We sell tile and tools to small tiling contractors and keen home users, who now borrow or hire a saw for floor work. We want our own bench-top wet tile saw with a diamond blade, in the middle of the price range, at 3,000 a year.

1. It takes the blades we stock: 178 mm diameter, 15.88 mm bore, run at a rim speed of 45 to 65 m/s.
2. It cuts right through tile and stone up to 38 mm thick in one pass, and cuts a 305 x 305 x 8 mm floor tile from corner to corner.
3. Cuts are true within 1 mm over 305 mm. The user can line up 45 degree cuts without a separate square.
4. For part-depth cuts the blade can be set at any height up to 25 mm clear of the work surface, and stays there by itself.
5. It carries 15 kg of stone. Feeding by hand takes no more than 30 N, and whatever moves can't lift or run off its track.
6. A user leaning a hand on the body beside the blade guard, 250 N downward, leaves no lasting bend.
7. Water reaches both faces of the blade with no tap nearby. Spray stays in the saw, and it empties without tools or tipping.
8. It runs from an earthed 115 V, 60 Hz, 15 A outlet. One switch stops everything, and nothing restarts by itself after a power cut.
9. Packed for carrying, without cords, it is within 850 x 550 x 500 mm and 20 kg dry, with nothing moving about.
10. One person changes the blade with hand tools, without dismantling the saw.
11. It lives in water and abrasive slurry.

Our works is a mixed metal and plastics shop. Assembly is by hand with ordinary tools, and any special tooling has to pay for itself at this volume.

---

**What the tile and the blade fix**

A 305 mm tile measures 431 mm across its corners, so a diagonal cut needs 216 mm free on each side of the blade and a feed longer than 431 mm. The blade's radius is 89 mm. With its rim 6.5 mm below the work surface, its axis stands 82.5 mm above, and whatever hangs below that axis beside the blade must clear a 38 mm stone.

**Where the blade, motor and movement go**

| Choice | Alternative | Why it loses |
|---|---|---|
| Blade overhead | Blade rising through a fixed table | Its bearings would run at slurry level, and part-depth cuts would be made blind from below |
| Rolling table | Sliding head | The user would push about 9 kg of head, with hose and cords, instead of a light table |
| Motor above, with belt | Motor on the blade's axis | A motor 102 mm high leaves 82.5 - 51 = 31.5 mm, less than the 38 mm stone |
| One post on the left | Bridge on two posts | A second post would stand in the way of the blade nut and of long offcuts |

The single post costs stiffness: the head overhangs, and its weight lowers the blade by an estimated 0.4 to 0.5 mm. The table's groove is 12 mm deep, so the rim still runs free.

**Getting a diagonal past the post**

The post's inner face is 219 mm from the blade, 3 mm more than the tile needs. The table travels 514 mm. At its near end the fence stands 479 mm from the blade's axis, and the tile's corner enters the fence's 10 mm notch by 5 mm. The far corner is then 479 + 5 - 431 = 53 mm from the axis. At the top of an 8 mm tile the blade reaches 49 mm, so the cut starts clear.

**From 18,000 rpm to the rim**

A universal motor gives the power at low mass but turns at 18,000 rpm. Toothed pulleys of 13 and 39 teeth bring that to 6,000 rpm, and π x 0.178 m x 100 rev/s = 56 m/s. The T5 belt puts the motor 111 mm above the blade shaft and 192 mm behind it. A screw and clip draw the motor back to tension the belt.

The blade shaft runs in two sealed 6203 bearings, 141 mm between centres. The blade's bearing is fixed; the pulley's floats on a wave spring. At 750 W the blade torque is 750 / 628 = 1.2 N·m. The cut tends to tighten the nut on its right-hand thread.

**Holding the height**

The head swings on a 20 mm shaft welded through the post. An M8 knob clamps it to a slotted lug 61 mm from the pivot. At 2.5 N·m by hand the stud pulls 2.5 / (0.2 x 0.008) = 1,560 N, and one face at a friction of 0.15 holds 0.15 x 1,560 x 0.061 = 14 N·m. The motor sits 42 mm behind the pivot and offsets the blade end. The head's moment is an estimated 4 to 5 N·m.

Swinging 15 degrees lifts the blade 39 mm. Lowered, the head rests on an ear of the lug, so cutting depth repeats without setting.

**A table that rolls in slurry**

Two brass vee rollers on ball bearings follow the upright edge of the left rail and set the line of cut. Two plain PTFE rollers run on the right rail and may float sideways, so an error in rail spacing can't jam the table. A bracket hooks under the left rail, and its lip stops the table against a rail tab at each end. With that alone the right side could be tipped up, so a second hook, bolted to the right skirt, reaches 15 mm under the right rail. It stands 1 mm below the rail and 18 mm beside it, which leaves that side free to float. A latch holds the table for carrying.

If one 25 x 25 x 3 rail took the whole 175 N of table and stone at mid-span, it would sag 175 x 666³ / (48 x 193,000 x 8,200) = 0.7 mm if it bent straight down. A free angle also bows sideways, here 0.6 mm, which point 3 must absorb, and sags 1.0 mm in all. The blade would still pass through the stone.

**Water in, spray back**

The frame sits in a tray that is also the reservoir. A submerged pump feeds two elbows in the guard, one for each blade face. A rubber flap behind the blade hangs to 6 mm above the table; the tile pushes it aside. The tray drains through a plugged hole. Hollow feet would hold water 9 mm below it, so the feet are ribs under the floor, and the pocket under the post is level with the hole.

**What each piece is made of**

| Pieces | Material | Process and what it asks |
|---|---|---|
| Tray | PP | Injection moulding; 3 mm wall, 1.8 mm ribs as feet, 1 degree draft |
| Belt guard, post cover | ABS | Injection moulding; open shells with draft |
| Switch box and lid, motor covers | PC-ABS V0 | Injection moulding; flame-retardant around the electrics |
| Knobs | PA6-GF30 | Moulded round a bolt; cored grip |
| Hoop, post, leg, strap | S235 | Stock sections sawn and bent, jig-welded, powder coated |
| Lug, rail tabs, brace, pump fork | S235 sheet | Laser cut, folded where needed, welded into the frame |
| Table bracket, table hook, housing straps, motor clip, guard stay | S235 sheet | Laser cut, folded, zinc plated |
| Rails, latch, support shaft | 304 stainless | Sawn angle, folded sheet, turned bar; bare where parts rub |
| Table, head plate, bearing housing | A380 aluminium | Die cast; stock left on milled and bored seats |
| Fence, blade guard | A380 aluminium | Die cast; slots cast in the fence, guard drilled and milled at its hinge |
| Blade shaft | 420 stainless | Turned, seats ground |
| Inner and outer flange | 6061-T6; C45 steel | Turned |
| Vee rollers, latch bush | C360 brass | Turned |
| Plain rollers | PTFE | Turned |
| Sleeves, spacers | 303 stainless | Turned |
| Pulleys | Sintered steel | Pressed with their keyways |
| Mats, plug; flap | EPDM | Moulded; die cut |

**What we buy**

Motor, pump, blade, belt, bearings, switch, breaker, socket, cords, hose fittings and fasteners are bought. The two-pole switch has a no-volt release. Motor and pump socket both follow the switch and the breaker. With mains so close to water, earth and breaker alone don't guard the user against a shock, so the mains cord has a ground-fault interrupter in its plug. A 25 mm webbing strap with a buckle, 1.5 m long, comes in the box for carrying.

**Putting it together**

1. Weld and coat the frame; fit the post cover and rails.
2. Build the table with mats, fence and rollers. Set it on the rails, then add its bracket, its hook and the latch.
3. Build the head: spindle, motor, pulleys, belt, guard and switch box.
4. Slide the head onto its shaft and fit the E-clip.
5. Fit blade, blade guard and knobs.
6. Lower the saw into the plugged tray and add the pump.

**Check against the brief**

1. Blade: met at 56 m/s at the motor's rated speed, between 45 and 65. Off-load speed is to be tested; above 18,000 x 65 / 56 = 20,900 rpm the motor needs a governor.
2. Thickness: met. 82.5 - 38 = 44.5 mm is free under the belt guard, about 44 mm with the head's droop. Diagonal: met, with 3 mm at the post. Motor power in 38 mm stone is to be tested.
3. Accuracy: to be tested. The rails adjust 3 mm each way to run parallel to the blade, but depth and uprightness come from the welding jig and have no adjuster; shims between head plate and bearing housing must correct any lean that the jig leaves. The 45 degree lines are moulded into the mats.
4. Height: met, 39 - 6.5 = 32 mm clear against 25. Holding under vibration is to be tested.
5. Load and feed: the rails carry 15 kg with the sag given above; rollers and axles are to be load tested. The PTFE side drags about 0.1 x 88 N x 5 / 13 = 3.4 N, so I expect some 5 N of rolling drag in all. The push of the cut comes on top, so the 30 N is to be tested in 38 mm stone, with grit. Staying on the track: met. Both sides are hooked under their rails with 1 mm of play, less than the 3 mm by which the vee rollers' rims overlap the left rail, and both ends have stops. The saw is still carried by its frame.
6. Leaning hand: to be tested. Taking the load at the blade's plane, the support shaft sees about 67 MPa in bending. If the cross strap takes the whole sideways tilting moment, it bends at 68 N·m / 367 mm³ = 185 MPa against 235, and 250 x 0.15 = 38 N·m of twist comes on top; the strap's share of it must be worked out. Castings and welds need a load test.
7. Water: both faces are fed. Spray is to be tested. Emptying: met in part. The drain needs no tools, and no part of the floor lies below it, so only a film stays behind. But it opens 9 mm above the bench, and the water runs out under the tray; a spout to the tray's edge must be added.
8. Supply: one switch and no restart, met. Current: met. The pump takes at least 20 / 115 = 0.2 A at full load, and more at a poor power factor, so a 15 A motor would ask too much of the outlet. Ours is rated at 14 A, which leaves the pump 1 A. Its 750 W is 47% of 14 x 115 = 1,610 W.
9. Size: met, 763 x 481 x 446 mm within 850 x 550 x 500. Mass: about 18 kg by estimate, to be weighed. Nothing moving about: missed in part. The table is latched and the head clamped. The saw only rests in the tray, so the webbing strap is buckled under the tray and over the table for carrying. The pump only rests in its fork and is still carried separately. A strap must hold it there; where to anchor that has to be worked out, as the pump's collar stands only 0.5 mm from the fork.
10. Blade change: met with a 6 mm hexagon key and a 21 mm ring spanner. A finger must hold the flap back, and the blade passes the guard with only about 1 mm to spare.
11. Slurry: sealed bearings and stainless rails suit it. The life of the PTFE rollers is to be tested. At 44 N each on a 3 mm edge they see about 15 MPa, where PTFE creeps, so a harder plastic such as acetal must replace it.

Cost is aimed at the middle of the range but not costed. Whether the moulds and dies pay for themselves at 3,000 a year must be worked out from tooling prices.

The model that follows leaves out the webbing strap, which comes loose in the box. It doesn't have the pump's strap or the drain's spout yet either, and its plain rollers are still of PTFE; all three must be put right before release.

design.py (build123d, millimetres) builds the pieces and their assembly, and ends with product, the parts list, where each made piece names the folder of its shop programs. Its other words: bodies: what moves as one, the first standing still; joins: how the copies of a body hold; joints: a tree, each at 0 in the pose drawn; stops: copies that meet at the end of a range; couples: gears, screws, belts and cables; cables: drawn only; order: each copy with the way it comes from, and how far; show: about six seconds of the product at work; bends: pressed aside as the other moves; carries: the load of its use; yearly: how many are made in a year; spec: the ratings, loads, sizes and flows of such a product. Part 1 of 3:

FILE: design.py
"""Belt-driven 7 in wet tile saw. x runs along the rails toward the fence, y = 0 is the blade's plane, x = 0 its axis."""

from math import asin, atan2, cos, degrees, hypot, pi, radians, sin, sqrt, tan

from build123d import *


DRAFT = 1
LEAN = tan(radians(DRAFT))
CUT, BOTH = Mode.SUBTRACT, Mode.INTERSECT
UP = (Align.CENTER, Align.CENTER, Align.MIN)

# Blade and heights
BLADE_D, BLADE_CORE, ARBOR_D, BLADE_DIP = 178, 1.4, 15.88, 6.5  # 7 in blade with a 5/8 in bore
TABLE_Z = 183.5
AXIS_Z = TABLE_Z + BLADE_D / 2 - BLADE_DIP

# Tray, about the frame's middle
FRAME_X, FRAME_Y = 85, -8
TRAY_L, TRAY_W, TRAY_H, TRAY_WALL, BULGE = 730, 464, 122, 3, 17
LEDGE_Z, FLOOR_Z = 93.5, 9
FEET = [(-190, 130, 140, 174), (-190, 130, -174, -140), (-252, -220, -92, 92), (270, 302, -92, 92)]
FOOT_RIB = 1.8
DRAIN, DRAIN_D = (215, -65), 20

# Frame
TUBE_D, TUBE_WALL, HOOP_L, HOOP_W, HOOP_R = 13, 2, 702, 436, 26
TUBE_Z, HOOP_Y = LEDGE_Z + TUBE_D / 2, FRAME_Y - HOOP_W / 2
POST_X, POST_Y, POST_Z = -138, -231.5, 80  # its inner face clears a 12 in tile that is cut from corner to corner
POST_L, POST_W, POST_H, POST_WALL, POST_R, POST_BEVEL = 60, 25, 203, 2, 3, 23
POST_BOLTS, SHROUD_T, SHROUD_X, SHROUD_Y, SHROUD_Z, SHROUD_BEVEL = (69, 128), 2, 33.4, -16, (4, 207.5), 27
PANEL, PANEL_DEPTH = [(-20, 59, 3), (20, 59, 3), (20, 177, 3), (0, 197, 3), (-20, 197, 3)], 1
PIVOT_X, PIVOT_Z, PIVOT_D, COLLAR_D, PIVOT_END = -150, -4, 20, 24, -51  # z from the blade's axis
PIVOT_SEAT, PIVOT_BUSH_L, PIVOT_FLANGE, ECLIP, ECLIP_Y = 23, 7, (30, 1.5), (15, 29, 1.5), -57.1  # flanged bushes and a DIN 6799 clip
LUG_Y, LUG_T, CLAMP_ARM, LIFT, REST_X, REST_Z = -179, 4, 61, 15, (44, 66), -12
LEG, LEG_H, GUSSET_T = 20, 71, 3
LEG_Y = POST_Y + POST_W / 2 - POST_WALL - LEG / 2  # against the post's inner wall, with 1 to spare at the other
STRAP_T, STRAP_W, STRAP_KNEE, STRAP_R, STRAP_RISE = 10, 22, 108, 15, 41
STRAP_Z = FLOOR_Z + TRAY_WALL
PUMP_Y, PUMP_Z, PUMP_NECK = -25, 52, 38
RAIL, RAIL_T, RAIL_L, RAIL_Z, RAIL_BOLT = 25, 3, 708, 116, (333, 14)
RAIL_Y = (-166, 136)
TAB_T, TAB_W, TAB_L, RAIL_SET = 2, 30, 40, 3
LATCH_T, LATCH_ARM, LATCH_SWING, WAVE_H, BUSH_D, BUSH_BORE = 2, 46, 16, 0.8, 10, 6.2
LATCH_Z = 3.5  # over the rail's foot, clear of a rolled angle's root radius
BUSH_H = LATCH_Z + LATCH_T + WAVE_H

# Table, from the middle of the groove at the front of the face
TABLE_X, TABLE_W, TABLE_L, NOSE_L, NOSE_W, TABLE_Y = 471, 356, 249, 97, 132, -18
TABLE_WALL, RIM_H, SKIRT_H, MAT_T, GROOVE_W, GROOVE_H = 3.5, 9, 38, 3, 8, 12
SKIRT_Y, WING_X, WING_Y = (-146, 116), (-199, -63), -194
GUIDE_FIRST, GUIDE_PITCH, GUIDE_W = -174, 98, 7
ROLLER_X, ROLLER_D, ROLLER_RIM, ROLLER_W, PLAIN_W, SLEEVE_D = (-221, -45), 26, 32, 11, 15, 10
ROLLER_Z = RAIL_Z + RAIL + ROLLER_D / 2 - TABLE_Z
SPACER_L = SKIRT_Y[0] - RAIL_Y[0] + RAIL_T / 2 - 3
SLEEVE_STEP = RAIL_Y[1] + RAIL_T / 2 - PLAIN_W / 2 - SKIRT_Y[1]
FENCE_T, FENCE_H, FENCE_L, FENCE_BOLTS, FENCE_BOLT_Z = 6, 17, 362, (-104, -32, 38, 102), -18
BRACKET_X, BRACKET_BOLTS, BRACKET_BOLT_Z, BRACKET_SET = (-194, -72), (-171, -94), -20, 1.5
HOOK_X, HOOK_REACH = (-190, -84), 34  # under the right rail, and always clear of its tabs
FEED, BACK = TABLE_X + BRACKET_X[0] - (FRAME_X - RAIL_L / 2 + TAB_L), 8  # each way from the latched place

# Drive, from the blade's axis: a T5 belt
PITCH, PITCH_LINE, BELT_TEETH, BELT_W, BELT_Y, TEETH = 5, 0.42, 115, 16, -205, (13, 39)
R1, R2 = (n * PITCH / (2 * pi) for n in TEETH)
RUNS = BELT_TEETH * PITCH - pi * (R1 + R2)
CENTRES = (RUNS + sqrt(RUNS**2 - 8 * (R2 - R1) ** 2)) / 4
WRAP = asin((R2 - R1) / CENTRES)
MOTOR_Z = 111
MOTOR_X = -sqrt(CENTRES**2 - MOTOR_Z**2)
SLOPE = degrees(atan2(MOTOR_Z, -MOTOR_X))
PULLEY_W, HUB_D, KEYED_D, KEY_W, KEY_L = 17, 30, 14, 5, 25
ROTOR_D, MOTOR_SHAFT_D, MOTOR_KEY, MOTOR_RING = 10, 8, (16, 2), (7.6, 10.6, 0.8)  # the motor's shaft, its end, a DIN 6885 key and a DIN 471 circlip
BEARING_D, BEARING_W, JOURNAL_D, BEARING_Y = 40, 12, 17, (-175, -33.7)  # 6203
SPRING_H, RING_GROOVE, RING_DEPTH, SHIM_T = 1.9, (42.5, 1.85), 5, 1  # the bearings' wave spring and DIN 472 circlip
SHAFT_Y, SHAFT_D, SEAT_D, THREAD_D, THREAD_PITCH, KEY_Y = (-216, 23), 21, 16, 14, 1.5, -198
SOCKET_AF, SOCKET_DEPTH, SOCKET_PILOT = 6.05, 7, (6.2, 9)  # for a 6 mm hexagon key, ISO 2936
FLANGE_D, RELIEF_D, RELIEF, DRUM_L, DRUM_BORE, DRUM_WEB, OUTER_T, OUTER_RIM, OUTER_HUB = 60, 44, 0.8, 30, 52, 15, 8, 4, 32
NOSE_D, HOUSING_W, HOUSING_Y, EAR_Z, THROAT_D = 48, 57, (-162, -47), -20, 35
HOUSING_BOLTS = [(x, y) for x in (-22.5, 22.5) for y in (-155, -54)]

# Head plate and what it carries
PLATE_WALL, DECK_Z, SEAT_Z, SKIRT_Z, PLATE_REAR, PLATE_LEFT = 4, 34, 44, -22, -268, -177.5
HOOD_R, STOP_Y, WEB_Y = 48, -28, -62
FOOT_L, FOOT_T, MOTOR_SIDE, CLIP_T, CLIP_Y, CLIP_X, CLIP_SCREW_Z = 120, 10, 45, 4, -128, -240, 28
MOTOR_BOLTS = [(MOTOR_X + x, y) for x in (-50, 50) for y in (-158, -97)]
BRUSH_Y, COVER_T = -43, 2.5
COVER_SCREWS = [(BRUSH_Y + y, -17) for y in (-9.5, 9.5)]
CASE_Y, CASE_H, CASE_R, CASE_T = -181, 47, (26, 38), 2.5
CASE_TAPER = degrees(asin((CASE_R[1] - CASE_R[0]) / CENTRES))
CASE_SCREWS = [(1, -50), (1, -109), (1, -168), (-1, -42), (-1, -168)]  # side, and place along it
STAY_FLANGES, STAY_BOLTS, STAY_T = [(1, -178, -42), (-1, -52, -32), (-1, -178, -158)], [(-84, -163), (-46, -163)], 3
BOX_X, BOX_Y, BOX_L, BOX_W, BOX_H, BOX_T, BOX_TOP, BOX_FRONT = -84, -102, 102, 76, 72, 3, 56, 20
LID_T, LID_W, LID_LIP, LID_LEAN, HOOK_Z, SEAL_T, SEAL_GAP = 2.5, 82, 7, 0.01, 3, 2, 1.4
BOX_SCREWS, EARTH_SCREW, EARTH_H, ORING_SEAT = [(x, y) for x in (32, 86) for y in (-24, 24)], (48, 24), 3.5, (13.2, 1.2)
GATE_X, GATE_POCKET = BOX_L / 2, (12, 1)  # the gate under the box's floor, and the deck's pocket for its stub
LID_SCREWS, OUTLET, GLANDS = [(7.5, -28), (7.5, 28)], (25, 50), [(-8, 46), (8, 20)]
SWITCH, BREAKER = (2, -11), (-6, 22)  # from the middle of the lid's slope
CORD_SCREW = (-250, -78.5)
HINGE_X, HINGE_Z, EAR_FRONT, FIN_T, GUARD_SWING = -132, 28, 13, 6, 40
FIN_END = HINGE_X + 12
GUARD_T, GUARD_Z, GUARD_H, GUARD_X, GUARD_SIDE, ARCH_R = 3, 12, 113, (-112, 122), 28, 54.2
KNOB_D, KNOB_H, GRIP_H, STUD_IN = 54, 44, 20, 36


def at(origin, z, x=None):
    """A place whose z axis points along z."""
    return Plane(origin, x_dir=x, z_dir=z).location


X, Y, Z, FLIP = Vector(1, 0, 0), Vector(0, 1, 0), Vector(0, 0, 1), Rot(180, 0, 0)
CASE_SIDES = {s: Rot(0, SLOPE - s * CASE_TAPER, 0) for s in (-1, 1)}  # x along the belt guard's lower and upper wall
CASE_HOLES = [CASE_SIDES[s] * Pos(u, CASE_Y, s * CASE_R[1]) * Rot(90 - s * (90 - DRAFT), 0, 0) * Pos(0, -10 * s, 0) for s, u in CASE_SCREWS]
DRIVE = Pos(MOTOR_X, 0, MOTOR_Z) * Rot(0, SLOPE, 0) * Rot(90, 0, 0)  # x from motor to blade shaft, z outward
LID_SLOPE = Pos((BOX_TOP + BOX_L) / 2, 0, (BOX_H + BOX_FRONT) / 2) * Rot(0, degrees(atan2(BOX_H - BOX_FRONT, BOX_L - BOX_TOP)), 0)
# The near elbow is set 4 low, so that its jet meets the blade inside the rim
NOZZLES = [at((x, s * 27, 71), (0, s * 36, 7), X) * Pos(0, -s * 11, 0) * Rot(0, 0, a)
           for s, x, a in ((-1, 33, 0), (1, -12, -90))]  # the far one's tail points down, to take its hose in a wide loop
TEE = at((-47, 0, GUARD_H), (-1, 0, 1), (1, 0, 1)) * Pos(-26, 0, 0)
GUARD_BACK = Pos(GUARD_X[0], 0, GUARD_Z) * Rot(0, DRAFT - 90, 0)  # x up the rear wall, z out of it
GUARD_RAISED = Pos(HINGE_X, 0, HINGE_Z) * Rot(0, -GUARD_SWING, 0) * Pos(-HINGE_X, 0, -HINGE_Z)
FLAP_SCREWS = [(7, -9.5), (7, 9.5)]


class Outline(BaseSketchObject):
    """A polygon of corners (x, y), or (x, y, radius) where they are rounded."""

    def __init__(self, *corners, mode=Mode.ADD):
        face = Face(Wire.make_polygon([c[:2] for c in corners]))
        for x, y, r in (c for c in corners if len(c) == 3):
            face = face.fillet_2d(r, [face.vertices().sort_by_distance((x, y, 0))[0]])
        super().__init__(face if face.normal_at().Z > 0 else -face, mode=mode)


def beside(corners, by):
    """The corners of a closed or open line, moved to its left; each with the way that it turns."""
    points, moved = [Vector(c[:2]) for c in corners], []
    ways = [(b - a).normalized() for a, b in zip(points, points[1:])]
    for p, a, b in zip(points, ways[:1] + ways, ways + ways[-1:]):
        q = p + Z.cross(a + b) * by / (1 + a.dot(b))
        moved.append((q.X, q.Y, 1 if a.cross(b).Z > 0 else -1))
    return moved


def inset(corners, by):
    """An anticlockwise outline, drawn in by so much."""
    moved = beside([corners[-1], *corners, corners[0]], by)[1:-1]
    return [(x, y, *(max(r - turn * by, 0.5) for r in c[2:])) for (x, y, turn), c in zip(moved, corners)]


def bent(t, *line):
    """Corners of a section of sheet along its middle line; a bend's inner radius is t, unless its corner gives one."""
    radii = [None, *((*c, t)[2] + t / 2 for c in line[1:-1]), None]
    left, right = ([(x, y, r - turn * by) if r else (x, y) for (x, y, turn), r in zip(beside(line, by), radii)] for by in (t / 2, -t / 2))
    return right + left[::-1]


def oblong(x0, x1, y0, y1, *r):
    return [(x0, y0, *r), (x1, y0, *r), (x1, y1, *r), (x0, y1, *r)]


def block(x0, x1, y0, y1, z0, z1):
    return Solid.make_box(x1 - x0, y1 - y0, z1 - z0, Plane((x0, y0, z0)))


def prism(corners, start, end, plane=Plane.XY, taper=0):
    """An outline drawn from one level to another; an anticlockwise one narrows by taper."""
    with BuildPart() as part:
        with BuildSketch(plane.offset(start)):
            Outline(*corners)
        if taper:
            with BuildSketch(plane.offset(end)):
                Outline(*inset(corners, abs(end - start) * tan(radians(taper))))
            loft(ruled=True)
        else:
            extrude(amount=end - start)
    return part.part


def turned(*corners):
    """A profile of (radius, z), revolved."""
    with BuildPart() as part:
        with BuildSketch(Plane.XZ):
            Outline(*corners)
        revolve(axis=Axis.Z)
    return part.part


def faceted(facets):
    """What lies behind all planes (point, normal, distance behind it)."""
    with BuildPart() as part:
        Box(400, 400, 400)
        for point, normal, wall in facets:
            split(bisect_by=Plane(point, z_dir=normal).offset(-wall), keep=Keep.BOTTOM)
    return part.part


def drill(d, places, depth):
    """Holes from each place along its -z."""
    tool = turned(*oblong(0, d / 2, -depth, 0))
    add([(p if isinstance(p, Location) else Pos(p)) * tool for p in places], mode=CUT)


# ---------------------------------------------------------------- tray


def hopper(top, bottom, z0, r, wall):
    """A well with sloping sides (x0, x1, y0, y1) under the ledge; with wall, its inside."""
    z1 = LEDGE_Z - TRAY_WALL
    rates = [(t - b) / (z1 - z0) for t, b in zip(top, bottom)]
    with BuildPart() as well:
        for sides, z in ((bottom, z0), (top, z1)):
            with BuildSketch(Plane.XY.offset(z + wall)):
                Outline(*oblong(*(v + wall * (k - s * hypot(1, k)) for v, k, s in zip(sides, rates, (-1, 1, -1, 1)))))
        loft(ruled=True)
        fillet(well.edges() - well.faces().sort_by(Axis.Z)[-1].edges(), r - wall)
    return well.part


def tray_form(wall):
    x, y = TRAY_L / 2, TRAY_W / 2
    rim = [(-x, -y - BULGE, 14), (-110 - BULGE, -y - BULGE, 14), (-110, -y, 8), (x, -y, 14), (x, y, 14), (-x, y, 14)]
    diamond = [(-215, 0, 24), (-35, -78, 24), (145, 0, 24), (-35, 78, 24)]
    with BuildPart() as form:
        add(prism(inset(rim, wall), TRAY_H, TRAY_H - 10 + wall, taper=DRAFT))
        add(prism(inset(rim, wall + 2.5), TRAY_H, LEDGE_Z - TRAY_WALL + wall, taper=DRAFT))
        add(hopper((-347, 347, -218, 218), (-275, 165, -198, 198), FLOOR_Z, 10, wall))
        add(hopper((-350, 350, -120, 120), (-326, 326, -106, 106), FLOOR_Z, 14, wall))  # trough along the middle
        add(hopper((-342, -138, -244, -170), (-262, -208, -239, -180), FLOOR_Z, 5, wall))  # pocket for the post, level with the drain
        add(prism(inset(diamond, -wall), FLOOR_Z, FLOOR_Z + 3 + wall, taper=5), mode=CUT)
    return form.part


def foot_rib(sides):
    """A foot: a rib round these sides, under the floor."""
    plan = oblong(*sides, 6)
    return prism(plan, FLOOR_Z + 1, 0, taper=DRAFT) - prism(inset(plan, FOOT_RIB), FLOOR_Z + 1, 0, taper=-DRAFT)


def make_tray():
    with BuildPart() as tray:
        add(tray_form(0))
        add(tray_form(TRAY_WALL), mode=CUT)
        add([foot_rib(foot) for foot in FEET])
        drill(DRAIN_D, [(*DRAIN, STRAP_Z)], TRAY_WALL)
    return tray.part


PLUG_NECK = (2.5, 16)


def make_drain_plug():
    r, (low, high) = DRAIN_D / 2, PLUG_NECK
    bead = [(r - 0.8, -7), (r + 0.9, -4), (r + 0.4, -TRAY_WALL)]  # under the floor; the wall above it is squeezed 12%
    knob = [(4, low, 1.5), (4, high, 1.5), (10, high), (10, high + 3.5, 1.5), (0, high + 3.5)]  # two fingers hook under it
    return turned((r - 2.5, -7), *bead, (r + 0.4, 0), (r + 5, 0), (r + 5, low), *knob, (0, 0), (r - 2.8, 0))


# ---------------------------------------------------------------- frame


def make_hoop():
    x, y, gap = HOOP_L / 2, HOOP_W / 2, POST_X - FRAME_X
    with BuildPart() as hoop:
        with BuildLine() as path:
            FilletPolyline((gap + POST_L / 2, -y), (x, -y), (x, y), (-x, y), (-x, -y), (gap - POST_L / 2, -y), radius=HOOP_R)
        with BuildSketch(Plane((gap + POST_L / 2, -y), z_dir=X)):
            Circle(TUBE_D / 2)
            Circle(TUBE_D / 2 - TUBE_WALL, mode=CUT)
        sweep(path=path.wire())
    return hoop.part


POST_KNEE = POST_L / 2 - POST_BEVEL
POST_PIVOT = (PIVOT_X - POST_X, POST_W / 2, AXIS_Z + PIVOT_Z - POST_Z)
RIVET_HOLES, VENT = [at((POST_L / 2, 0, z), X) for z in POST_BOLTS], at((POST_L / 2, HOOP_Y - POST_Y, TUBE_Z - POST_Z), X)
SHROUD_HOLES, LEG_DRAIN = [at((SHROUD_X + 0.2, 0, z), X) for z in POST_BOLTS], at((LEG / 2, 0, 6), X)


def make_post():
    with BuildPart() as post:
        with BuildSketch():
            RectangleRounded(POST_L, POST_W, POST_R)
            RectangleRounded(POST_L - 2 * POST_WALL, POST_W - 2 * POST_WALL, POST_R - POST_WALL, mode=CUT)
        extrude(amount=POST_H)
        with BuildSketch(Plane.XZ):
            Outline((-POST_L, 0), (POST_KNEE + POST_H, 0), (POST_KNEE, POST_H, 2), (-POST_L, POST_H))
        extrude(amount=POST_W, both=True, mode=BOTH)
        drill(COLLAR_D, [at(POST_PIVOT, Y)], POST_W)  # both walls hold the support shaft square
        drill(9, RIVET_HOLES, POST_WALL)
        drill(4, [VENT], POST_WALL)  # lets the hoop breathe as it is welded
    return post.part


def shroud_form(wall):
    """The post's cover, with its sunk panel; it is open below and toward the table."""
    x, (low, top), face = SHROUD_X, SHROUD_Z, -SHROUD_Y - wall
    side = [(-x, low - 3 * wall), (x, low - 3 * wall), (x, top - SHROUD_BEVEL, 4), (x - SHROUD_BEVEL, top, 4), (-x, top, 4)]
    with BuildPart() as form:
        add(prism(inset(side, wall), face, -POST_W / 2, Plane.XZ, taper=-0.5))
        fillet(form.faces().sort_by(Axis.Y)[0].edges().filter_by(lambda e: e.center().Z > low + 1), 3 - wall)
        add(prism(inset(PANEL, -wall), face, face - PANEL_DEPTH, Plane.XZ, taper=10), mode=CUT)
    return form.part


def shroud_moulding():
    with BuildPart() as cover:
        add(shroud_form(0))
        add(shroud_form(SHROUD_T), mode=CUT)
        with BuildSketch(Plane.YZ):  # notches for the hoop and its welds
            with Locations((POST_W / 2, VENT.position.Z)):
                SlotCenterToCenter(POST_W - 2 * VENT.position.Y, TUBE_D + 5)
        extrude(amount=POST_L, both=True, mode=CUT)
    return cover.part


def make_post_cover():
    with BuildPart() as cover:
        add(shroud_moulding())
        drill(6.6, SHROUD_HOLES, SHROUD_T + 1)
    return cover.part


def make_leg():
    with BuildPart() as leg:
        with BuildSketch():
            RectangleRounded(LEG, LEG, 3)
            RectangleRounded(LEG - 4, LEG - 4, 1, mode=CUT)
        extrude(amount=LEG_H)
        drill(6, [LEG_DRAIN], 2)
    return leg.part


def make_brace():
    high = LEDGE_Z - STRAP_Z - STRAP_T
    with BuildPart() as brace:
        with BuildSketch():
            Outline((0, 4), (0, 28), (-48, high), (-72, high))
        extrude(amount=GUSSET_T)
    return brace.part


STRAP_WAY = Vector(1, 0).rotate(Axis.Z, STRAP_RISE)
STRAP_RUN = Vector(FRAME_Y + HOOP_W / 2 - STRAP_KNEE, TUBE_Z - STRAP_Z - STRAP_T / 2).dot(STRAP_WAY) - TUBE_D / 2  # from the knee to the hoop


def make_cross_strap():
    """The bar that keeps the post upright under the overhanging head."""
    z = STRAP_T / 2
    end = Vector(STRAP_KNEE, z) + STRAP_WAY * STRAP_RUN
    with BuildPart() as strap:
        with BuildSketch(Plane.YZ):
            Outline(*bent(STRAP_T, (LEG_Y - LEG / 2, z), (STRAP_KNEE, z, STRAP_R - z), (end.X, end.Y)))
        extrude(amount=STRAP_W / 2, both=True)
    return strap.part


def make_pump_fork():
    seat = PUMP_Z - STRAP_Z - STRAP_T
    with BuildPart() as fork:
        with BuildSketch():
            Outline((-32, 0), (32, 0), (32, seat + 18, 4), (-32, seat + 18, 4))
            with Locations((0, seat + 20.5)):
                SlotCenterToCenter(40, PUMP_NECK + 1, rotation=90, mode=CUT)
        extrude(amount=GUSSET_T)
    return fork.part

# Profiles of turned pieces are (radius, z), with z along +y in the saw.
SUPPORT = [(COLLAR_D / 2, POST_Y - POST_W / 2), (COLLAR_D / 2, LUG_Y - LUG_T), (PIVOT_D / 2 - 0.03, LUG_Y - LUG_T),
           (PIVOT_D / 2 - 0.03, PIVOT_END - 1.5), (PIVOT_D / 2 - 1.5, PIVOT_END)]
ECLIP_GROOVE = (ECLIP_Y, ECLIP_Y + ECLIP[2] + 0.05)


def make_support_shaft():
    with BuildPart() as shaft:
        add(turned((0, SUPPORT[0][1]), *SUPPORT, (0, PIVOT_END)))
        add(turned(*oblong(ECLIP[0] / 2, PIVOT_D, *ECLIP_GROOVE)), mode=CUT)
    return shaft.part

def make_lug():
    """The clamp's slot, and an ear that the lowered head rests on"""
    t, (x0, x1), ear = LUG_T, REST_X, REST_Z - PIVOT_Z - LUG_T / 2
    play, root = degrees(0.2 / CLAMP_ARM), ear - 1.5 * t  # the slot's end meets the knob's stud only with the head raised
    with BuildPart() as lug:
        with BuildLine() as arc:
            CenterArc((0, 0), CLAMP_ARM, 179, LIFT + 1 - play)
        with BuildSketch():
            Outline((x1, -32, 4), (x1, root - 1), (x0 - t, root - 1), (20, 20, 18), (-CLAMP_ARM - 15, 16, 12), (-CLAMP_ARM - 13, -32, 12),
                    (-49, -32, 4), (-41, -17, 6), (-23, -17, 6), (-15, -32, 4))  # the feed hose passes in this notch
            SlotArc(arc.edge(), 8.4, mode=CUT)
            Circle(PIVOT_D / 2 + 0.05, mode=CUT)
        extrude(amount=t)
        add(prism(bent(t, (root - 1, t / 2), (ear, t / 2), (ear, -18)), x0, x1, Plane.YZ))
    return lug.part


def make_rail_tab():
    t, y, drop = TAB_T, (TAB_W - TAB_T) / 2, RAIL_Z - TUBE_Z
    tube = (HOOP_L - RAIL_L) / 2
    with BuildPart() as tab:
        add(prism(bent(t, (-y, -drop), (-y, -t / 2), (y, -t / 2), (y, -drop)), -TAB_L, -2.5 * t, Plane.YZ))
        add(block(-2.5 * t, -1.5 * t, 2 * t - TAB_W / 2, TAB_W / 2 - 2 * t, -t, 0))
        add(prism(bent(t, (-1.5 * t, -t / 2), (t / 2, -t / 2), (t / 2, RAIL - 4)), -TAB_W / 2, TAB_W / 2, Plane.XZ))  # upright end, under the rollers' rims
        drill(TUBE_D, [at((tube, TAB_W / 2, -drop), Y)], TAB_W)  # saddle on the hoop
        with BuildSketch():  # the rails are set parallel to the blade in these slots
            with Locations((RAIL_BOLT[0] - RAIL_L / 2, 0)):
                SlotCenterToCenter(2 * RAIL_SET, 6.6, rotation=90)
        extrude(amount=-t, mode=CUT)
    return tab.part


RAIL_CUT = RAIL_L - 2 * TAB_T  # clear of the tabs' bends


def make_rail():
    with BuildPart() as rail:
        with BuildSketch(Plane.YZ):
            Outline((0, 0), (RAIL, 0), (RAIL, RAIL_T), (RAIL_T, RAIL_T), (RAIL_T, RAIL), (0, RAIL))
        extrude(amount=RAIL_CUT / 2, both=True)
        drill(6.6, [(s * RAIL_BOLT[0], RAIL_BOLT[1], RAIL_T) for s in (-1, 1)], RAIL_T)
    return rail.part


def make_latch():
    """The hook's faces look at the pivot, so that the table's weight can't turn it open."""
    t, y, rail = LATCH_T, -20 - LATCH_T / 2, RAIL_BOLT[1] - RAIL_T
    with BuildPart() as latch:
        add(prism(bent(t, (0, t / 2), (y, t / 2), (y, 6)), -12, 12, Plane.YZ))
        add(prism([(-12, 0), (12, 0), (12, 8), (-8, rail), (-12, rail)], 0, t))  # its heel meets the rail, shut and open
        add(prism(bent(t, (-LATCH_ARM - 3.5, -11.5), (-LATCH_ARM, y), (14.5, y), (17.5, y - 10)), 5.5, 15.5))  # hook and thumb tab
        drill(BUSH_D + 0.3, [(0, 0, t)], t)
    return latch.part


BUSH = [(BUSH_D / 2, BUSH_H), (BUSH_D / 2, LATCH_Z), (7, LATCH_Z), (7, 0)]


def make_latch_bush():
    return turned((BUSH_BORE / 2, BUSH_H), *BUSH, (BUSH_BORE / 2, 0))


# ---------------------------------------------------------------- table

TABLE_LEFT, TABLE_RIGHT = TABLE_Y - TABLE_W / 2, TABLE_Y + TABLE_W / 2
NOSE_X, NOSE_Y = -TABLE_L - NOSE_L, (TABLE_Y - NOSE_W / 2, TABLE_Y + NOSE_W / 2)
STOCK = 0.6  # left on cast faces that are milled
TABLE_PLAN = [(2 * STOCK, TABLE_LEFT, 6), (2 * STOCK, TABLE_RIGHT, 6), (-TABLE_L, TABLE_RIGHT, 8), (NOSE_X, NOSE_Y[1], 8), (NOSE_X, NOSE_Y[0], 8), (-TABLE_L, TABLE_LEFT, 8)]
WELLS = [[(-TABLE_L - 5, NOSE_Y[1] + 4, 2), (-TABLE_L - 5, TABLE_RIGHT - 26, 2), (NOSE_X + 16, NOSE_Y[1] + 4, 2)],
         [(-TABLE_L - 5, TABLE_LEFT + 26, 2), (-TABLE_L - 5, NOSE_Y[0] - 4, 2), (NOSE_X + 16, NOSE_Y[0] - 4, 2)]]
FENCE_HOLES = [at((0, y, FENCE_BOLT_Z), X) for y in FENCE_BOLTS]
BRACKET_HOLES = [at((x, WING_Y, BRACKET_BOLT_Z), -Y) for x in BRACKET_BOLTS]
AXLE_HOLES = [at((x, y, ROLLER_Z), way) for y, way in zip(SKIRT_Y, (-Y, Y)) for x in ROLLER_X]
HOOK_HOLES = [at((x, SKIRT_Y[1], BRACKET_BOLT_Z), Y) for x in BRACKET_BOLTS]
TABLE_HOLES, PAD_T = FENCE_HOLES + BRACKET_HOLES + AXLE_HOLES + HOOK_HOLES, 5


def table_hollows():
    """The blade's groove and the two wells of the nose."""
    y = GROOVE_W / 2
    groove = prism([(-y, 0), (0.6 - y, -GROOVE_H, 2), (y - 0.6, -GROOVE_H, 2), (y, 0)], NOSE_X - 5, 5, Plane.YZ)
    return [groove, *(prism(well, 0, -RIM_H, taper=3) for well in WELLS)]


def table_casting():
    t, under, rear = TABLE_WALL, -MAT_T - TABLE_WALL, 9 - TABLE_L
    left, right, wing = SKIRT_Y[0] + 1, SKIRT_Y[1] - 1, WING_Y - 2 * STOCK
    skirt = [(1, left, 6), (1, right, 6), (rear, right, 6), (rear, left, 6), (WING_X[0], left, 2), (WING_X[0], wing, 3), (WING_X[1], wing, 3), (WING_X[1], left, 2)]
    with BuildPart() as table:
        add(prism(TABLE_PLAN, -RIM_H, -1, taper=2))
        add(prism(inset(TABLE_PLAN, 5.5), -1, -MAT_T, taper=3), mode=CUT)  # bed of the mats
        add(prism(inset(TABLE_PLAN, t + 1), -RIM_H, under, taper=3), mode=CUT)
        add(prism(skirt, under, -SKIRT_H, taper=DRAFT))
        add(prism(inset(skirt, t), -SKIRT_H, under, taper=DRAFT), mode=CUT)
        add([prism(inset(well, -t), under, -RIM_H - t, taper=3) for well in WELLS])
        add(prism(oblong(NOSE_X + 2, -1, -GROOVE_W / 2 - t, GROOVE_W / 2 + t), under, -GROOVE_H - t, taper=2))
        for x in (WING_X[0] + 12, WING_X[1] - 12):  # ribs
            add(prism(oblong(x - 1.8, x + 1.8, wing + 1.5, right - 1.5), under, -24, taper=1.5))
        for hole in TABLE_HOLES:  # pads for the nuts; those of the axles and the hook stand proud
            pad = prism(oblong(-PAD_T, 2 * STOCK if hole in AXLE_HOLES + HOOK_HOLES else -0.5, -8, 8, 1), under, hole.position.Z - 7, taper=DRAFT)
            add(at((hole.position.X, hole.position.Y, 0), Z, Plane(hole).z_dir) * pad)
        add(table_hollows(), mode=CUT)
    return table.part


def make_table():
    with BuildPart() as table:
        add(table_casting())
        add(block(0, 5, TABLE_LEFT, TABLE_RIGHT, -SKIRT_H, 0), mode=CUT)  # milled seats of fence, bracket and axles
        add(block(WING_X[0] - 5, WING_X[1] + 5, WING_Y - 5, WING_Y, -SKIRT_H, -RIM_H - 0.5), mode=CUT)
        for x in ROLLER_X:
            add([block(x - 9, x + 9, y, y + 3, -SKIRT_H, -20) for y in (SKIRT_Y[0] - 3, SKIRT_Y[1])], mode=CUT)
        add([block(x - 9, x + 9, SKIRT_Y[1], SKIRT_Y[1] + 3, -SKIRT_H, -RIM_H - 0.5) for x in BRACKET_BOLTS], mode=CUT)  # seats of the hook
        drill(6.6, TABLE_HOLES, PAD_T)
    return table.part


def mat(side):
    """The rubber facing on one side of the groove, with its guide lines at 45 degrees."""
    wide, nose = (abs(v) for v in ((TABLE_LEFT, NOSE_Y[0]), (TABLE_RIGHT, NOSE_Y[1]))[side > 0])
    edge, tip = GROOVE_W / 2 + 0.5, NOSE_X + 22
    plan = [(-5.5, edge), (-5.5, wide - 7), (4 - TABLE_L, wide - 7), (4 - TABLE_L, nose - 1), (tip, nose - 1), (tip, edge)]
    with BuildPart() as pad:
        with BuildSketch():
            Outline(*[(x, side * y) for x, y in plan])
        extrude(amount=-MAT_T)
        line = prism([(-GUIDE_W / 2, 0), (0.5 - GUIDE_W / 2, -2), (GUIDE_W / 2 - 0.5, -2), (GUIDE_W / 2, 0)], -TABLE_W, TABLE_W, Plane.XZ)
        with Locations((1 - TABLE_L, 0), *[Pos(GUIDE_FIRST + k * GUIDE_PITCH, 0) * Rot(0, 0, side * 45) for k in range(4)]):
            add(line, mode=CUT)
    return pad.part


def make_left_mat():
    return mat(-1)


def make_right_mat():
    return mat(1)


def make_fence():
    """Its working face lies on z = 0; x runs across the table."""
    x0, x1, low, inch = TABLE_Y - FENCE_L / 2, TABLE_Y + FENCE_L / 2, -SKIRT_H - 3.5, 25.4
    a, b = SKIRT_Y[0] + 2, SKIRT_Y[1] - 2
    with BuildPart() as fence:
        with BuildSketch():
            Outline((x0, -8, 3), (a, -8, 3), (a, low, 4), (b, low, 4), (b, -8, 3), (x1, -8, 3), (x1, FENCE_H, 5),
                    (5, FENCE_H, 3), (5, -19, 4), (-5, -19, 4), (-5, FENCE_H, 3), (x0, FENCE_H, 5))
        extrude(amount=FENCE_T, taper=2)
        add(prism(oblong(a + 5, b - 5, low, low + 3), 0, -10, taper=2))  # lip under the table
        with BuildSketch(Plane.XY.offset(FENCE_T)):
            with Locations(*[(y, FENCE_BOLT_Z + 8) for y in FENCE_BOLTS]):
                SlotCenterToCenter(18, 7.2, rotation=90)
        extrude(amount=-FENCE_T, taper=2, mode=CUT)
        with BuildSketch(Plane.XY.offset(FENCE_T)):  # a tick every quarter inch from the blade
            for k in range(int((x0 + 6) / inch * 4), int((x1 - 6) / inch * 4) + 1):
                if abs(k) > 1:
                    with Locations((k * inch / 4, FENCE_H)):
                        Rectangle(1.5, (11, 5, 8, 5)[k % 4], align=(Align.CENTER, Align.MAX))
        extrude(amount=-0.5, mode=CUT)
    return fence.part


def make_table_bracket():
    t, y, foot = 2, WING_Y - 1, RAIL_Z - TABLE_Z - 2
    hook = FRAME_X + RAIL_BOLT[0] - LATCH_ARM - TABLE_X
    with BuildPart() as bracket:
        add(prism(bent(t, (y, -11), (y, -33), (y - t, -42), (y - t, foot), (y + 14, foot)), *BRACKET_X, Plane.YZ))
        fillet(bracket.edges().filter_by(Axis.Y).group_by(Axis.Z)[-1], 4)
        add(block(hook - 4, hook + 1, y - 5, y, -57.5, -44.5), mode=CUT)  # slot for the latch
        add(block(BRACKET_X[1] - BACK, 0, y - 5, 0, foot - t, foot + 2 * t), mode=CUT)  # the lip's ends are the table's stops
        with BuildSketch(Plane.XZ.offset(-WING_Y)):  # slots set its lip 1 under the rail
            with Locations(*[(x, BRACKET_BOLT_Z) for x in BRACKET_BOLTS]):
                SlotCenterToCenter(2 * BRACKET_SET, 6.6, rotation=90)
        extrude(amount=t, mode=CUT)
    return bracket.part


def make_table_hook():
    """It keeps the table's right side from tipping up, and leaves it free to float sideways."""
    t, y, foot = 2, SKIRT_Y[1] + 1, RAIL_Z - TABLE_Z - 2
    with BuildPart() as hook:
        add(prism(bent(t, (y, -11), (y, foot), (y + HOOK_REACH, foot)), *HOOK_X, Plane.YZ))
        with BuildSketch(Plane.XZ.offset(-SKIRT_Y[1] - t)):  # slots set its lip 1 under the rail
            with Locations(*[(x, BRACKET_BOLT_Z) for x in BRACKET_BOLTS]):
                SlotCenterToCenter(2 * BRACKET_SET, 6.6, rotation=90)
        extrude(amount=t, mode=CUT)
    return hook.part


ROLLER_BORE, ROLLER_SEAT, CLIP_GROOVE = 15.5, (18.99, 6), (20, 1.1)  # for a 626 bearing and a DIN 472 circlip
# Rim and floor of a 60 degree vee, which centres on the rail's two edges whatever its thickness
VEE = [(r, RAIL_T / 2 + (r - ROLLER_D / 2) * tan(radians(30))) for r in (ROLLER_RIM / 2, ROLLER_D / 2 - 1)]


def make_grooved_roller():
    w, rim = ROLLER_W / 2, ROLLER_RIM / 2
    bore, seat, z, clip, top = ROLLER_BORE / 2, ROLLER_SEAT[0] / 2, ROLLER_SEAT[1] / 2, CLIP_GROOVE[0] / 2, ROLLER_SEAT[1] / 2 + CLIP_GROOVE[1]
    return turned((bore, -w), (rim, -w), *[(r, -u) for r, u in VEE], *VEE[::-1], (rim, w),
                  (seat, w), (seat, top), (clip, top), (clip, z), (seat, z), (seat, -z), (bore, -z))


def make_roller_spacer():
    return turned(*oblong(BUSH_BORE / 2, SLEEVE_D / 2, 0, SPACER_L))


def make_plain_roller():
    return turned(*oblong(SLEEVE_D / 2, ROLLER_D / 2, 0.2 - PLAIN_W / 2, PLAIN_W / 2 - 0.2))


SLEEVE = [(SLEEVE_D / 2 - 0.06, SLEEVE_STEP + PLAIN_W), (SLEEVE_D / 2 - 0.06, SLEEVE_STEP), (6.5, SLEEVE_STEP), (6.5, 0)]


def make_roller_sleeve():
    return turned(*SLEEVE, (BUSH_BORE / 2, 0), (BUSH_BORE / 2, SLEEVE_STEP + PLAIN_W))


# ---------------------------------------------------------------- head

PIVOT_HOLE = at((PIVOT_X, LUG_Y, PIVOT_Z), -Y)
CLAMP_HOLE = at((PIVOT_X - CLAMP_ARM, LUG_Y, PIVOT_Z), -Y)
HINGE_HOLE = at((HINGE_X, -FIN_T / 2, HINGE_Z), Y)
CLIP_HOLE = at((PLATE_REAR + (CLIP_SCREW_Z - 3.8 - SKIRT_Z) * LEAN, CLIP_Y, CLIP_SCREW_Z), -X)
STOP_HOLE, EAR_Y, NUT_SHANK = Pos(0, STOP_Y, HOOD_R + 1), 3 * STOCK - FIN_T / 2, 10
DECK_SCREWS = [(BOX_X + x, BOX_Y + y) for x, y in (*BOX_SCREWS, EARTH_SCREW)]
EARTH_HOLE, FLANGE_SEAT = Pos(*DECK_SCREWS[-1], DECK_Z + EARTH_H), (PIVOT_FLANGE[0] + 0.5, PIVOT_FLANGE[1] + 0.1)


def plate_form(wall):
    plan = [(PLATE_REAR, PLATE_LEFT, 8), (60, PLATE_LEFT), (60, -34), (HINGE_X + EAR_FRONT, -34, 2), (HINGE_X + EAR_FRONT, EAR_Y, 3), (HINGE_X - 14, EAR_Y, 5),
            (-186, -40, 8), (-186, WEB_Y + 2, 2), (PLATE_REAR, WEB_Y + 2, 8)]
    side = [(-280, -40), (41.5, -40), (36, DECK_Z, 8), (-100, DECK_Z, 8), (-112, SEAT_Z, 8), (-280, SEAT_Z)]
    r = HOOD_R - wall
    with BuildPart() as hood:  # over the inner flange
        add(at((0, 0, 0), Y) * turned((0, wall - 48), (r - 14, wall - 48), (r, 0.6 * wall - 42), (r, 0), (0, 0)))
        add(block(-60, 60, -60, 0, -60, 0), mode=CUT)
        add(prism([(-r, 0), (-r - 0.5, SKIRT_Z), (r + 0.5, SKIRT_Z), (r, 0)], 0, 44 if wall else 42, Plane.XZ))
        add(prism(oblong(-60, 60, -60, -12 + wall), SKIRT_Z, 60, taper=DRAFT), mode=BOTH)
        add(prism(inset([side[0], side[1], (36 - 5.5, 2 * DECK_Z + 40), (-280, 2 * DECK_Z + 40)], wall), 0, 60, Plane.XZ), mode=BOTH)
    with BuildPart() as form:
        add(prism(inset(plan, wall), SKIRT_Z, SEAT_Z, taper=DRAFT))
        add(prism(inset(side, wall), -10, 200, Plane.XZ), mode=BOTH)
        add(hood.part)
    return form.part


def plate_casting():
    t, under = PLATE_WALL, SEAT_Z - PLATE_WALL
    clamp = PIVOT_X - CLAMP_ARM
    with BuildPart() as plate:
        add(plate_form(0))
        add(plate_form(t), mode=CUT)
        add(prism(oblong(clamp - 16, PIVOT_X + 22, LUG_Y - 2 * STOCK, PLATE_LEFT + 3), SKIRT_Z, 16, taper=DRAFT))  # pad for the lug
        add(prism(oblong(-184, HINGE_X + 8, WEB_Y - 3.3, WEB_Y + 3.3), under, SKIRT_Z, taper=DRAFT))  # second bearing of the pivot
        add(prism(oblong(HINGE_X + 6.5, HINGE_X + 11, PLATE_LEFT + 2, -29), under, 0, taper=DRAFT))  # cross rib
        for places, z, d, high in ((STAY_BOLTS, DECK_Z, 6, 7), (DECK_SCREWS, DECK_Z, 4, 5), ([CORD_SCREW], SEAT_Z, 5, 5)):  # cored bosses
            with Locations(*[(x, y, z - t - high) for x, y in places]):
                Cone(d + 0.2, d + 0.5, high, align=UP)
                Cone(0.39 * d, 0.33 * d, high + t, align=UP, mode=CUT)
        r, deep = GATE_POCKET[0] / 2, GATE_POCKET[1]
        add(Pos(BOX_X + GATE_X, BOX_Y, DECK_Z) * turned((0, -deep), (r - deep, -deep), (r, 0), (0, 0)), mode=CUT)
        add(STOP_HOLE * turned((0, 0), (5.5, 0), (5.8, -3), (0, -3)))
        add(EARTH_HOLE * turned((0, 0), (4.3, 0), (4.5, -EARTH_H), (0, -EARTH_H)))  # earth boss, through the switch box's floor
        with BuildPart():  # horn that the raised guard's rear wall lands on
            add(prism(oblong(HINGE_X - 12, HINGE_X + 11, -11, -4.5, 1), SEAT_Z - 3, SEAT_Z + 11, taper=DRAFT))
            split(bisect_by=Plane(GUARD_RAISED * GUARD_BACK))
        add(prism(oblong(BOX_X + BOX_L + 4.5, 30.5, BOX_Y - 24, BOX_Y + 16, 3), DECK_Z - 1, DECK_Z + 3, taper=5))  # pad at the deck's front edge
        with BuildSketch(Plane.XY.offset(under)):
            with Locations(*[(x - 1, y) for x, y in MOTOR_BOLTS]):
                SlotCenterToCenter(8, 7)
            with Locations((CLIP_X, CLIP_Y)):
                RectangleRounded(28, 23, 3)
        extrude(amount=t, taper=2, mode=CUT)
        with BuildSketch(Plane.XZ.offset(-10)):  # lower edge of the skirt
            Outline((-280, 14), (-280, SKIRT_Z), (clamp - 16, SKIRT_Z), (clamp - 18, -8), (PLATE_REAR + 6, 14))
            Outline((HINGE_X + 18, SKIRT_Z), (60, SKIRT_Z), (60, REST_Z), (HINGE_X + 24, REST_Z))
        extrude(amount=200, mode=CUT)
        with BuildSketch(Plane.XZ.offset(-PLATE_LEFT - 8)):  # arch for the bearing housing
            Outline((-27, SKIRT_Z), (27, SKIRT_Z), (25.5, 26, 24), (-25.5, 26, 24))
        extrude(amount=12, mode=CUT)
    return plate.part


def make_head_plate():
    with BuildPart() as plate:
        add(plate_casting())
        add(block(-240, -120, LUG_Y - 5, LUG_Y, SKIRT_Z, 20), mode=CUT)  # milled seats of lug and guard
        add(block(HINGE_X - 20, HINGE_X + 20, -FIN_T / 2, 5, SKIRT_Z, SEAT_Z), mode=CUT)
        drill(PIVOT_SEAT, [PIVOT_HOLE], WEB_Y + 4 - LUG_Y)
        drill(FLANGE_SEAT[0], [PIVOT_HOLE], FLANGE_SEAT[1])
        drill(NUT_SHANK, [CLAMP_HOLE, HINGE_HOLE], 7)
        drill(6.6, [(x, y, DECK_Z) for x, y in HOUSING_BOLTS], 6)
        drill(4.5, [CLIP_HOLE * Pos(0, 0, 1)], 6)
        drill(6, [(x, y, DECK_Z) for x, y in STAY_BOLTS], 11)
        drill(5, [STOP_HOLE, (*CORD_SCREW, SEAT_Z)], 9)
        drill(4, [(x, y, DECK_Z + EARTH_H) for x, y in DECK_SCREWS], 9 + EARTH_H)
    return plate.part


HOUSING_TOP, HOUSING_ENDS = DECK_Z - PLATE_WALL, (BEARING_Y[0], BEARING_Y[1] + BEARING_W + RING_DEPTH)
# Diameter and depth: the pulley's bearing floats on a wave spring (H7); the blade's is fixed between shoulder and circlip (N7)
BEARING_SEATS, LEAD_IN = [(BEARING_D + 0.02, BEARING_W + SPRING_H), (BEARING_D - 0.02, BEARING_W + RING_DEPTH)], 0.5


def housing_pocket():
    x, (y0, y1) = HOUSING_W / 2 - 3.5, HOUSING_Y
    with BuildPart() as pocket:
        add(prism([(-16, y0 + 4, 2), (16, y0 + 4, 2), (16, y0 + 14, 5), (x, y0 + 14, 2), (x, y1 - 14, 2), (16, y1 - 14, 5), (16, y1 - 4, 2),
                   (-16, y1 - 4, 2), (-16, y1 - 14, 5), (-x, y1 - 14, 2), (-x, y0 + 14, 2), (-16, y0 + 14, 5)], HOUSING_TOP + STOCK, EAR_Z, taper=DRAFT))
        with BuildSketch(Plane.XZ):
            Outline(*oblong(-x, x, EAR_Z + 4, 40))
            Circle(NOSE_D / 2 - 4.5)
        extrude(amount=200, mode=BOTH)
    return pocket.part

def housing_casting():
    plan = oblong(-HOUSING_W / 2, HOUSING_W / 2, *HOUSING_Y, 4)
    y0, y1 = HOUSING_ENDS
    with BuildPart() as housing:
        add([prism(plan, 0, z, taper=DRAFT) for z in (HOUSING_TOP + STOCK, EAR_Z)])
        add(at((0, 0, 0), Y, Z) * turned(*oblong(0, NOSE_D / 2, y0, y1)))
        add(housing_pocket(), mode=CUT)
        with Locations(*HOUSING_BOLTS):  # cored for the bolts
            add(turned((0, EAR_Z), (2.9, EAR_Z), (2.4, 0), (3, HOUSING_TOP + STOCK), (0, HOUSING_TOP + STOCK)), mode=CUT)
    return housing.part


def housing_cores():
    """The cored mouths of the two bearing seats, along z."""
    r, throat = BEARING_D / 2 - STOCK, THROAT_D / 2
    return [turned((0, end), (r, end), (r - 0.6, end + s * (deep - STOCK)), (throat, end + s * (deep - STOCK)), (throat - 0.7, inner), (0, inner))
            for end, (_, deep), inner, s in zip(HOUSING_ENDS, BEARING_SEATS, (HOUSING_Y[0] + 5.5, HOUSING_Y[1] - 5.5), (1, -1))]


def make_bearing_housing():
    with BuildPart() as housing:
        add(housing_casting())
        add([at((0, 0, 0), Y, Z) * core for core in housing_cores()], mode=CUT)
        add(block(-40, 40, *HOUSING_Y, HOUSING_TOP, 40), mode=CUT)
        for y, way, (d, deep) in zip(HOUSING_ENDS, (-Y, Y), BEARING_SEATS):
            add(at((0, y, 0), way, Z) * turned((0, 0), (d / 2 + LEAD_IN, 0), (d / 2, -LEAD_IN), (d / 2, -deep), (0, -deep)), mode=CUT)
        drill(RING_GROOVE[0], [at((0, HOUSING_ENDS[1] - RING_DEPTH, 0), -Y, Z)], RING_GROOVE[1])
        drill(6.6, [(x, y, HOUSING_TOP) for x, y in HOUSING_BOLTS], HOUSING_TOP - EAR_Z)
    return housing.part


def make_housing_strap():
    t, x, angle = 2, HOUSING_BOLTS[-1][0], radians(25)
    ear, apex = EAR_Z - t / 2, -(NOSE_D + t) / 2 / cos(angle)
    knee = (ear - apex) / tan(angle)
    with BuildPart() as strap:
        add(prism(bent(t, (-x - 8, ear), (-knee, ear), (0, apex, NOSE_D / 2), (knee, ear), (x + 8, ear)), -7, 7, Plane.XZ))
        drill(6.6, [(s * x, 0, EAR_Z) for s in (-1, 1)], t)
    return strap.part

def shaft_profile(stock=0):
    """Keyed end, two journals (k5), the inner flange's press seat, the arbor and the thread; stock is left for grinding."""
    keyed, journal, seat, arbor, thread = KEYED_D / 2 - 0.01, JOURNAL_D / 2 + 0.005 + stock, SEAT_D / 2 + 0.02 + stock, ARBOR_D / 2 - 0.015 + stock, THREAD_D / 2
    (y0, y1), (left, right) = SHAFT_Y, BEARING_Y
    return [(keyed - 1, y0), (keyed, y0 + 1), (keyed, left + 0.5), (journal - 0.3, left + 0.5), (journal, left + 1.5), (journal, left + BEARING_W),
            (SHAFT_D / 2, left + BEARING_W), (SHAFT_D / 2, right), (journal, right), (journal, HOUSING_ENDS[1] - 1), (seat, HOUSING_ENDS[1] + 0.7), (seat, -2.5), (arbor, -1.5),
            (arbor, 5.5), (thread - 1.2, 5.5), (thread - 1.2, 8.5), (thread, 8.5), (thread, y1 - 1.2), (thread - 1.2, y1)]


def make_blade_shaft():
    with BuildPart() as shaft:
        add(turned((0, SHAFT_Y[0]), *shaft_profile(), (0, SHAFT_Y[1])))
        with BuildSketch(Plane((KEYED_D / 2 - 3, 0, KEY_Y), x_dir=Z, z_dir=X)):  # DIN 6885 keyway
            SlotOverall(KEY_L, KEY_W)
        extrude(amount=4, mode=CUT)
        drill(SOCKET_PILOT[0], [(0, 0, SHAFT_Y[1])], SOCKET_PILOT[1])
        with BuildSketch(Plane.XY.offset(SHAFT_Y[1])):  # a key in this socket holds the shaft while the blade's nut is turned
            RegularPolygon(SOCKET_AF / 2, 6, major_radius=False)
        extrude(amount=-SOCKET_DEPTH, mode=CUT)
    return shaft.part


SPACER_RING = (JOURNAL_D + 0.1, 24, -BLADE_CORE / 2 - DRUM_WEB - BEARING_Y[1] - BEARING_W)


def make_flange_spacer():
    return ring(*SPACER_RING)


def make_inner_flange():
    r, bore = FLANGE_D / 2, SEAT_D / 2
    return turned((bore, -RELIEF), (RELIEF_D / 2, -RELIEF), (RELIEF_D / 2, 0), (r - 1, 0), (r, -1), (r, -DRUM_L),
                  (DRUM_BORE / 2, -DRUM_L), (DRUM_BORE / 2, -DRUM_WEB), (bore, -DRUM_WEB))


def make_outer_flange():
    r, bore = FLANGE_D / 2, ARBOR_D / 2
    return turned((bore, RELIEF), (RELIEF_D / 2, RELIEF), (RELIEF_D / 2, 0), (r, 0), (r, OUTER_RIM), (OUTER_HUB / 2, OUTER_T), (bore, OUTER_T))


def toothed(n, start, end):
    """The teeth of a T5 pulley to DIN 7721, form SE, with a groove on +x: 19.85 over 13 teeth, 61.23 over 39."""
    r = n * PITCH / (2 * pi) - PITCH_LINE
    with BuildPart() as teeth:
        with BuildSketch(Plane.XY.offset(start)):
            Circle(r)
            with PolarLocations(r, n):
                Outline((0.3, 1.62), (-1.25, 0.9, 0.2), (-1.25, -0.9, 0.2), (0.3, -1.62), mode=CUT)
        extrude(amount=end - start)
    return teeth.part


SHAFT_HUB, RIM_T, RIM_D = BEARING_Y[0] - SHIM_T - BELT_Y - PULLEY_W / 2, 2.5, (24, 65)
MOTOR_KEYWAY, KEYWAY = (oblong(0, d / 2 + deep, -w / 2 - 0.01, w / 2 + 0.01, 0.2) for d, w, deep in ((MOTOR_SHAFT_D, MOTOR_KEY[1], 1), (KEYED_D, KEY_W, 2.3)))  # DIN 6885
SHAFT_SCREW, MOTOR_KEY_SEAT = at((0, HUB_D / 2, -SHAFT_HUB / 2), Y), at((MOTOR_SHAFT_D / 2 - 1.2, 0, -BELT_Y - RIM_T / 2), X, Z)


def make_motor_pulley():
    with BuildPart() as pulley:
        add(toothed(TEETH[0], 0, PULLEY_W))
        add(turned(*oblong(0, RIM_D[0] / 2, -RIM_T, 0)))  # flange
        Hole(MOTOR_SHAFT_D / 2)
        add(prism(MOTOR_KEYWAY, -RIM_T, PULLEY_W), mode=CUT)
    return pulley.part


def make_shaft_pulley():
    with BuildPart() as pulley:
        add(toothed(TEETH[1], 0, PULLEY_W))
        add(turned(*oblong(0, HUB_D / 2, -SHAFT_HUB, 0)))
        add(turned(*oblong(0, RIM_D[1] / 2, PULLEY_W, PULLEY_W + RIM_T)))  # flange
        Hole(KEYED_D / 2)
        add(prism(KEYWAY, -SHAFT_HUB, PULLEY_W + RIM_T), mode=CUT)
        drill(5, [SHAFT_SCREW], HUB_D / 2)
    return pulley.part


def case_outline(wall):
    (r1, r2), a = (r - wall for r in CASE_R), radians(CASE_TAPER)
    p, q = (-r1 * sin(a), -r1 * cos(a)), (CENTRES - r2 * sin(a), -r2 * cos(a))
    with BuildSketch() as outline:
        with BuildLine():
            Line(p, q)
            ThreePointArc(q, (CENTRES + r2, 0), (q[0], -q[1]))
            Line((q[0], -q[1]), (p[0], -p[1]))
            ThreePointArc((p[0], -p[1]), (-r1, 0), p)
        make_face()
    return outline.sketch


def case_form(wall):
    with BuildPart() as form:
        extrude(case_outline(wall), CASE_H - wall, dir=Z, taper=DRAFT)
        chamfer(form.edges().group_by(Axis.Z)[-1], 5 - 0.6 * wall)
        for x, r in zip((0, CENTRES), CASE_R):  # raised discs over the pulleys
            add(Pos(x, 0, CASE_H - wall) * turned((0, 0), (r - 8 - 0.3 * wall, 0), (r - 12.5 - 0.3 * wall, 3), (0, 3)))
    return form.part


CASE = Pos(0, CASE_Y) * DRIVE


def make_belt_guard():
    with BuildPart() as guard:
        add(case_form(0))
        add(case_form(CASE_T), mode=CUT)
        drill(5.5, [CASE.inverse() * hole for hole in CASE_HOLES], CASE_T)
    return guard.part


def make_guard_stay():
    """The belt guard's bracket: a plate that shuts the guard's back, a foot on the head plate and three flanges inside the guard."""
    t, y, (x0, x1) = STAY_T, CASE_Y + 2, (-95, -34)
    top, low = CASE_R[1] - CASE_T - t / 2, DECK_Z + 2 * t + 1
    with BuildPart() as stay:
        with BuildSketch(Plane(Pos(0, y + t / 2) * DRIVE)):
            add(case_outline(CASE_T))
            SlotCenterToCenter(6, 31, rotation=SLOPE, mode=CUT)  # the motor's nose moves here as the belt is tensioned
            with Locations((CENTRES, 0)):
                Circle(HUB_D / 2 + 2, mode=CUT)
        extrude(amount=t)
        add(block(x0 - t, x1 + t, y - t, y + t, 10, low), mode=CUT)  # the foot is bent up from here; the head plate's skirt covers the place
        add(prism(bent(t, (y, low), (y, DECK_Z + t / 2), (-154, DECK_Z + t / 2)), x0, x1, Plane.YZ))
        for s, u0, u1 in STAY_FLANGES:
            side, root = Plane(CASE_SIDES[s] * Plane.YZ.location), s * (top - 2 * t)
            add(prism(oblong(y - t, y + t, root, s * CASE_R[1]), u0 - t, u1 + t, side), mode=CUT)
            add(prism(bent(t, (y, root), (y, s * (top + 2 * LEAN)), (y - 19, s * (top - 17 * LEAN))), u0, u1, side))
        drill(6.6, [(x, y, DECK_Z + t) for x, y in STAY_BOLTS], t)
        drill(6.4, CASE_HOLES, CASE_T + t + 0.5)  # for clinch nuts
    return stay.part
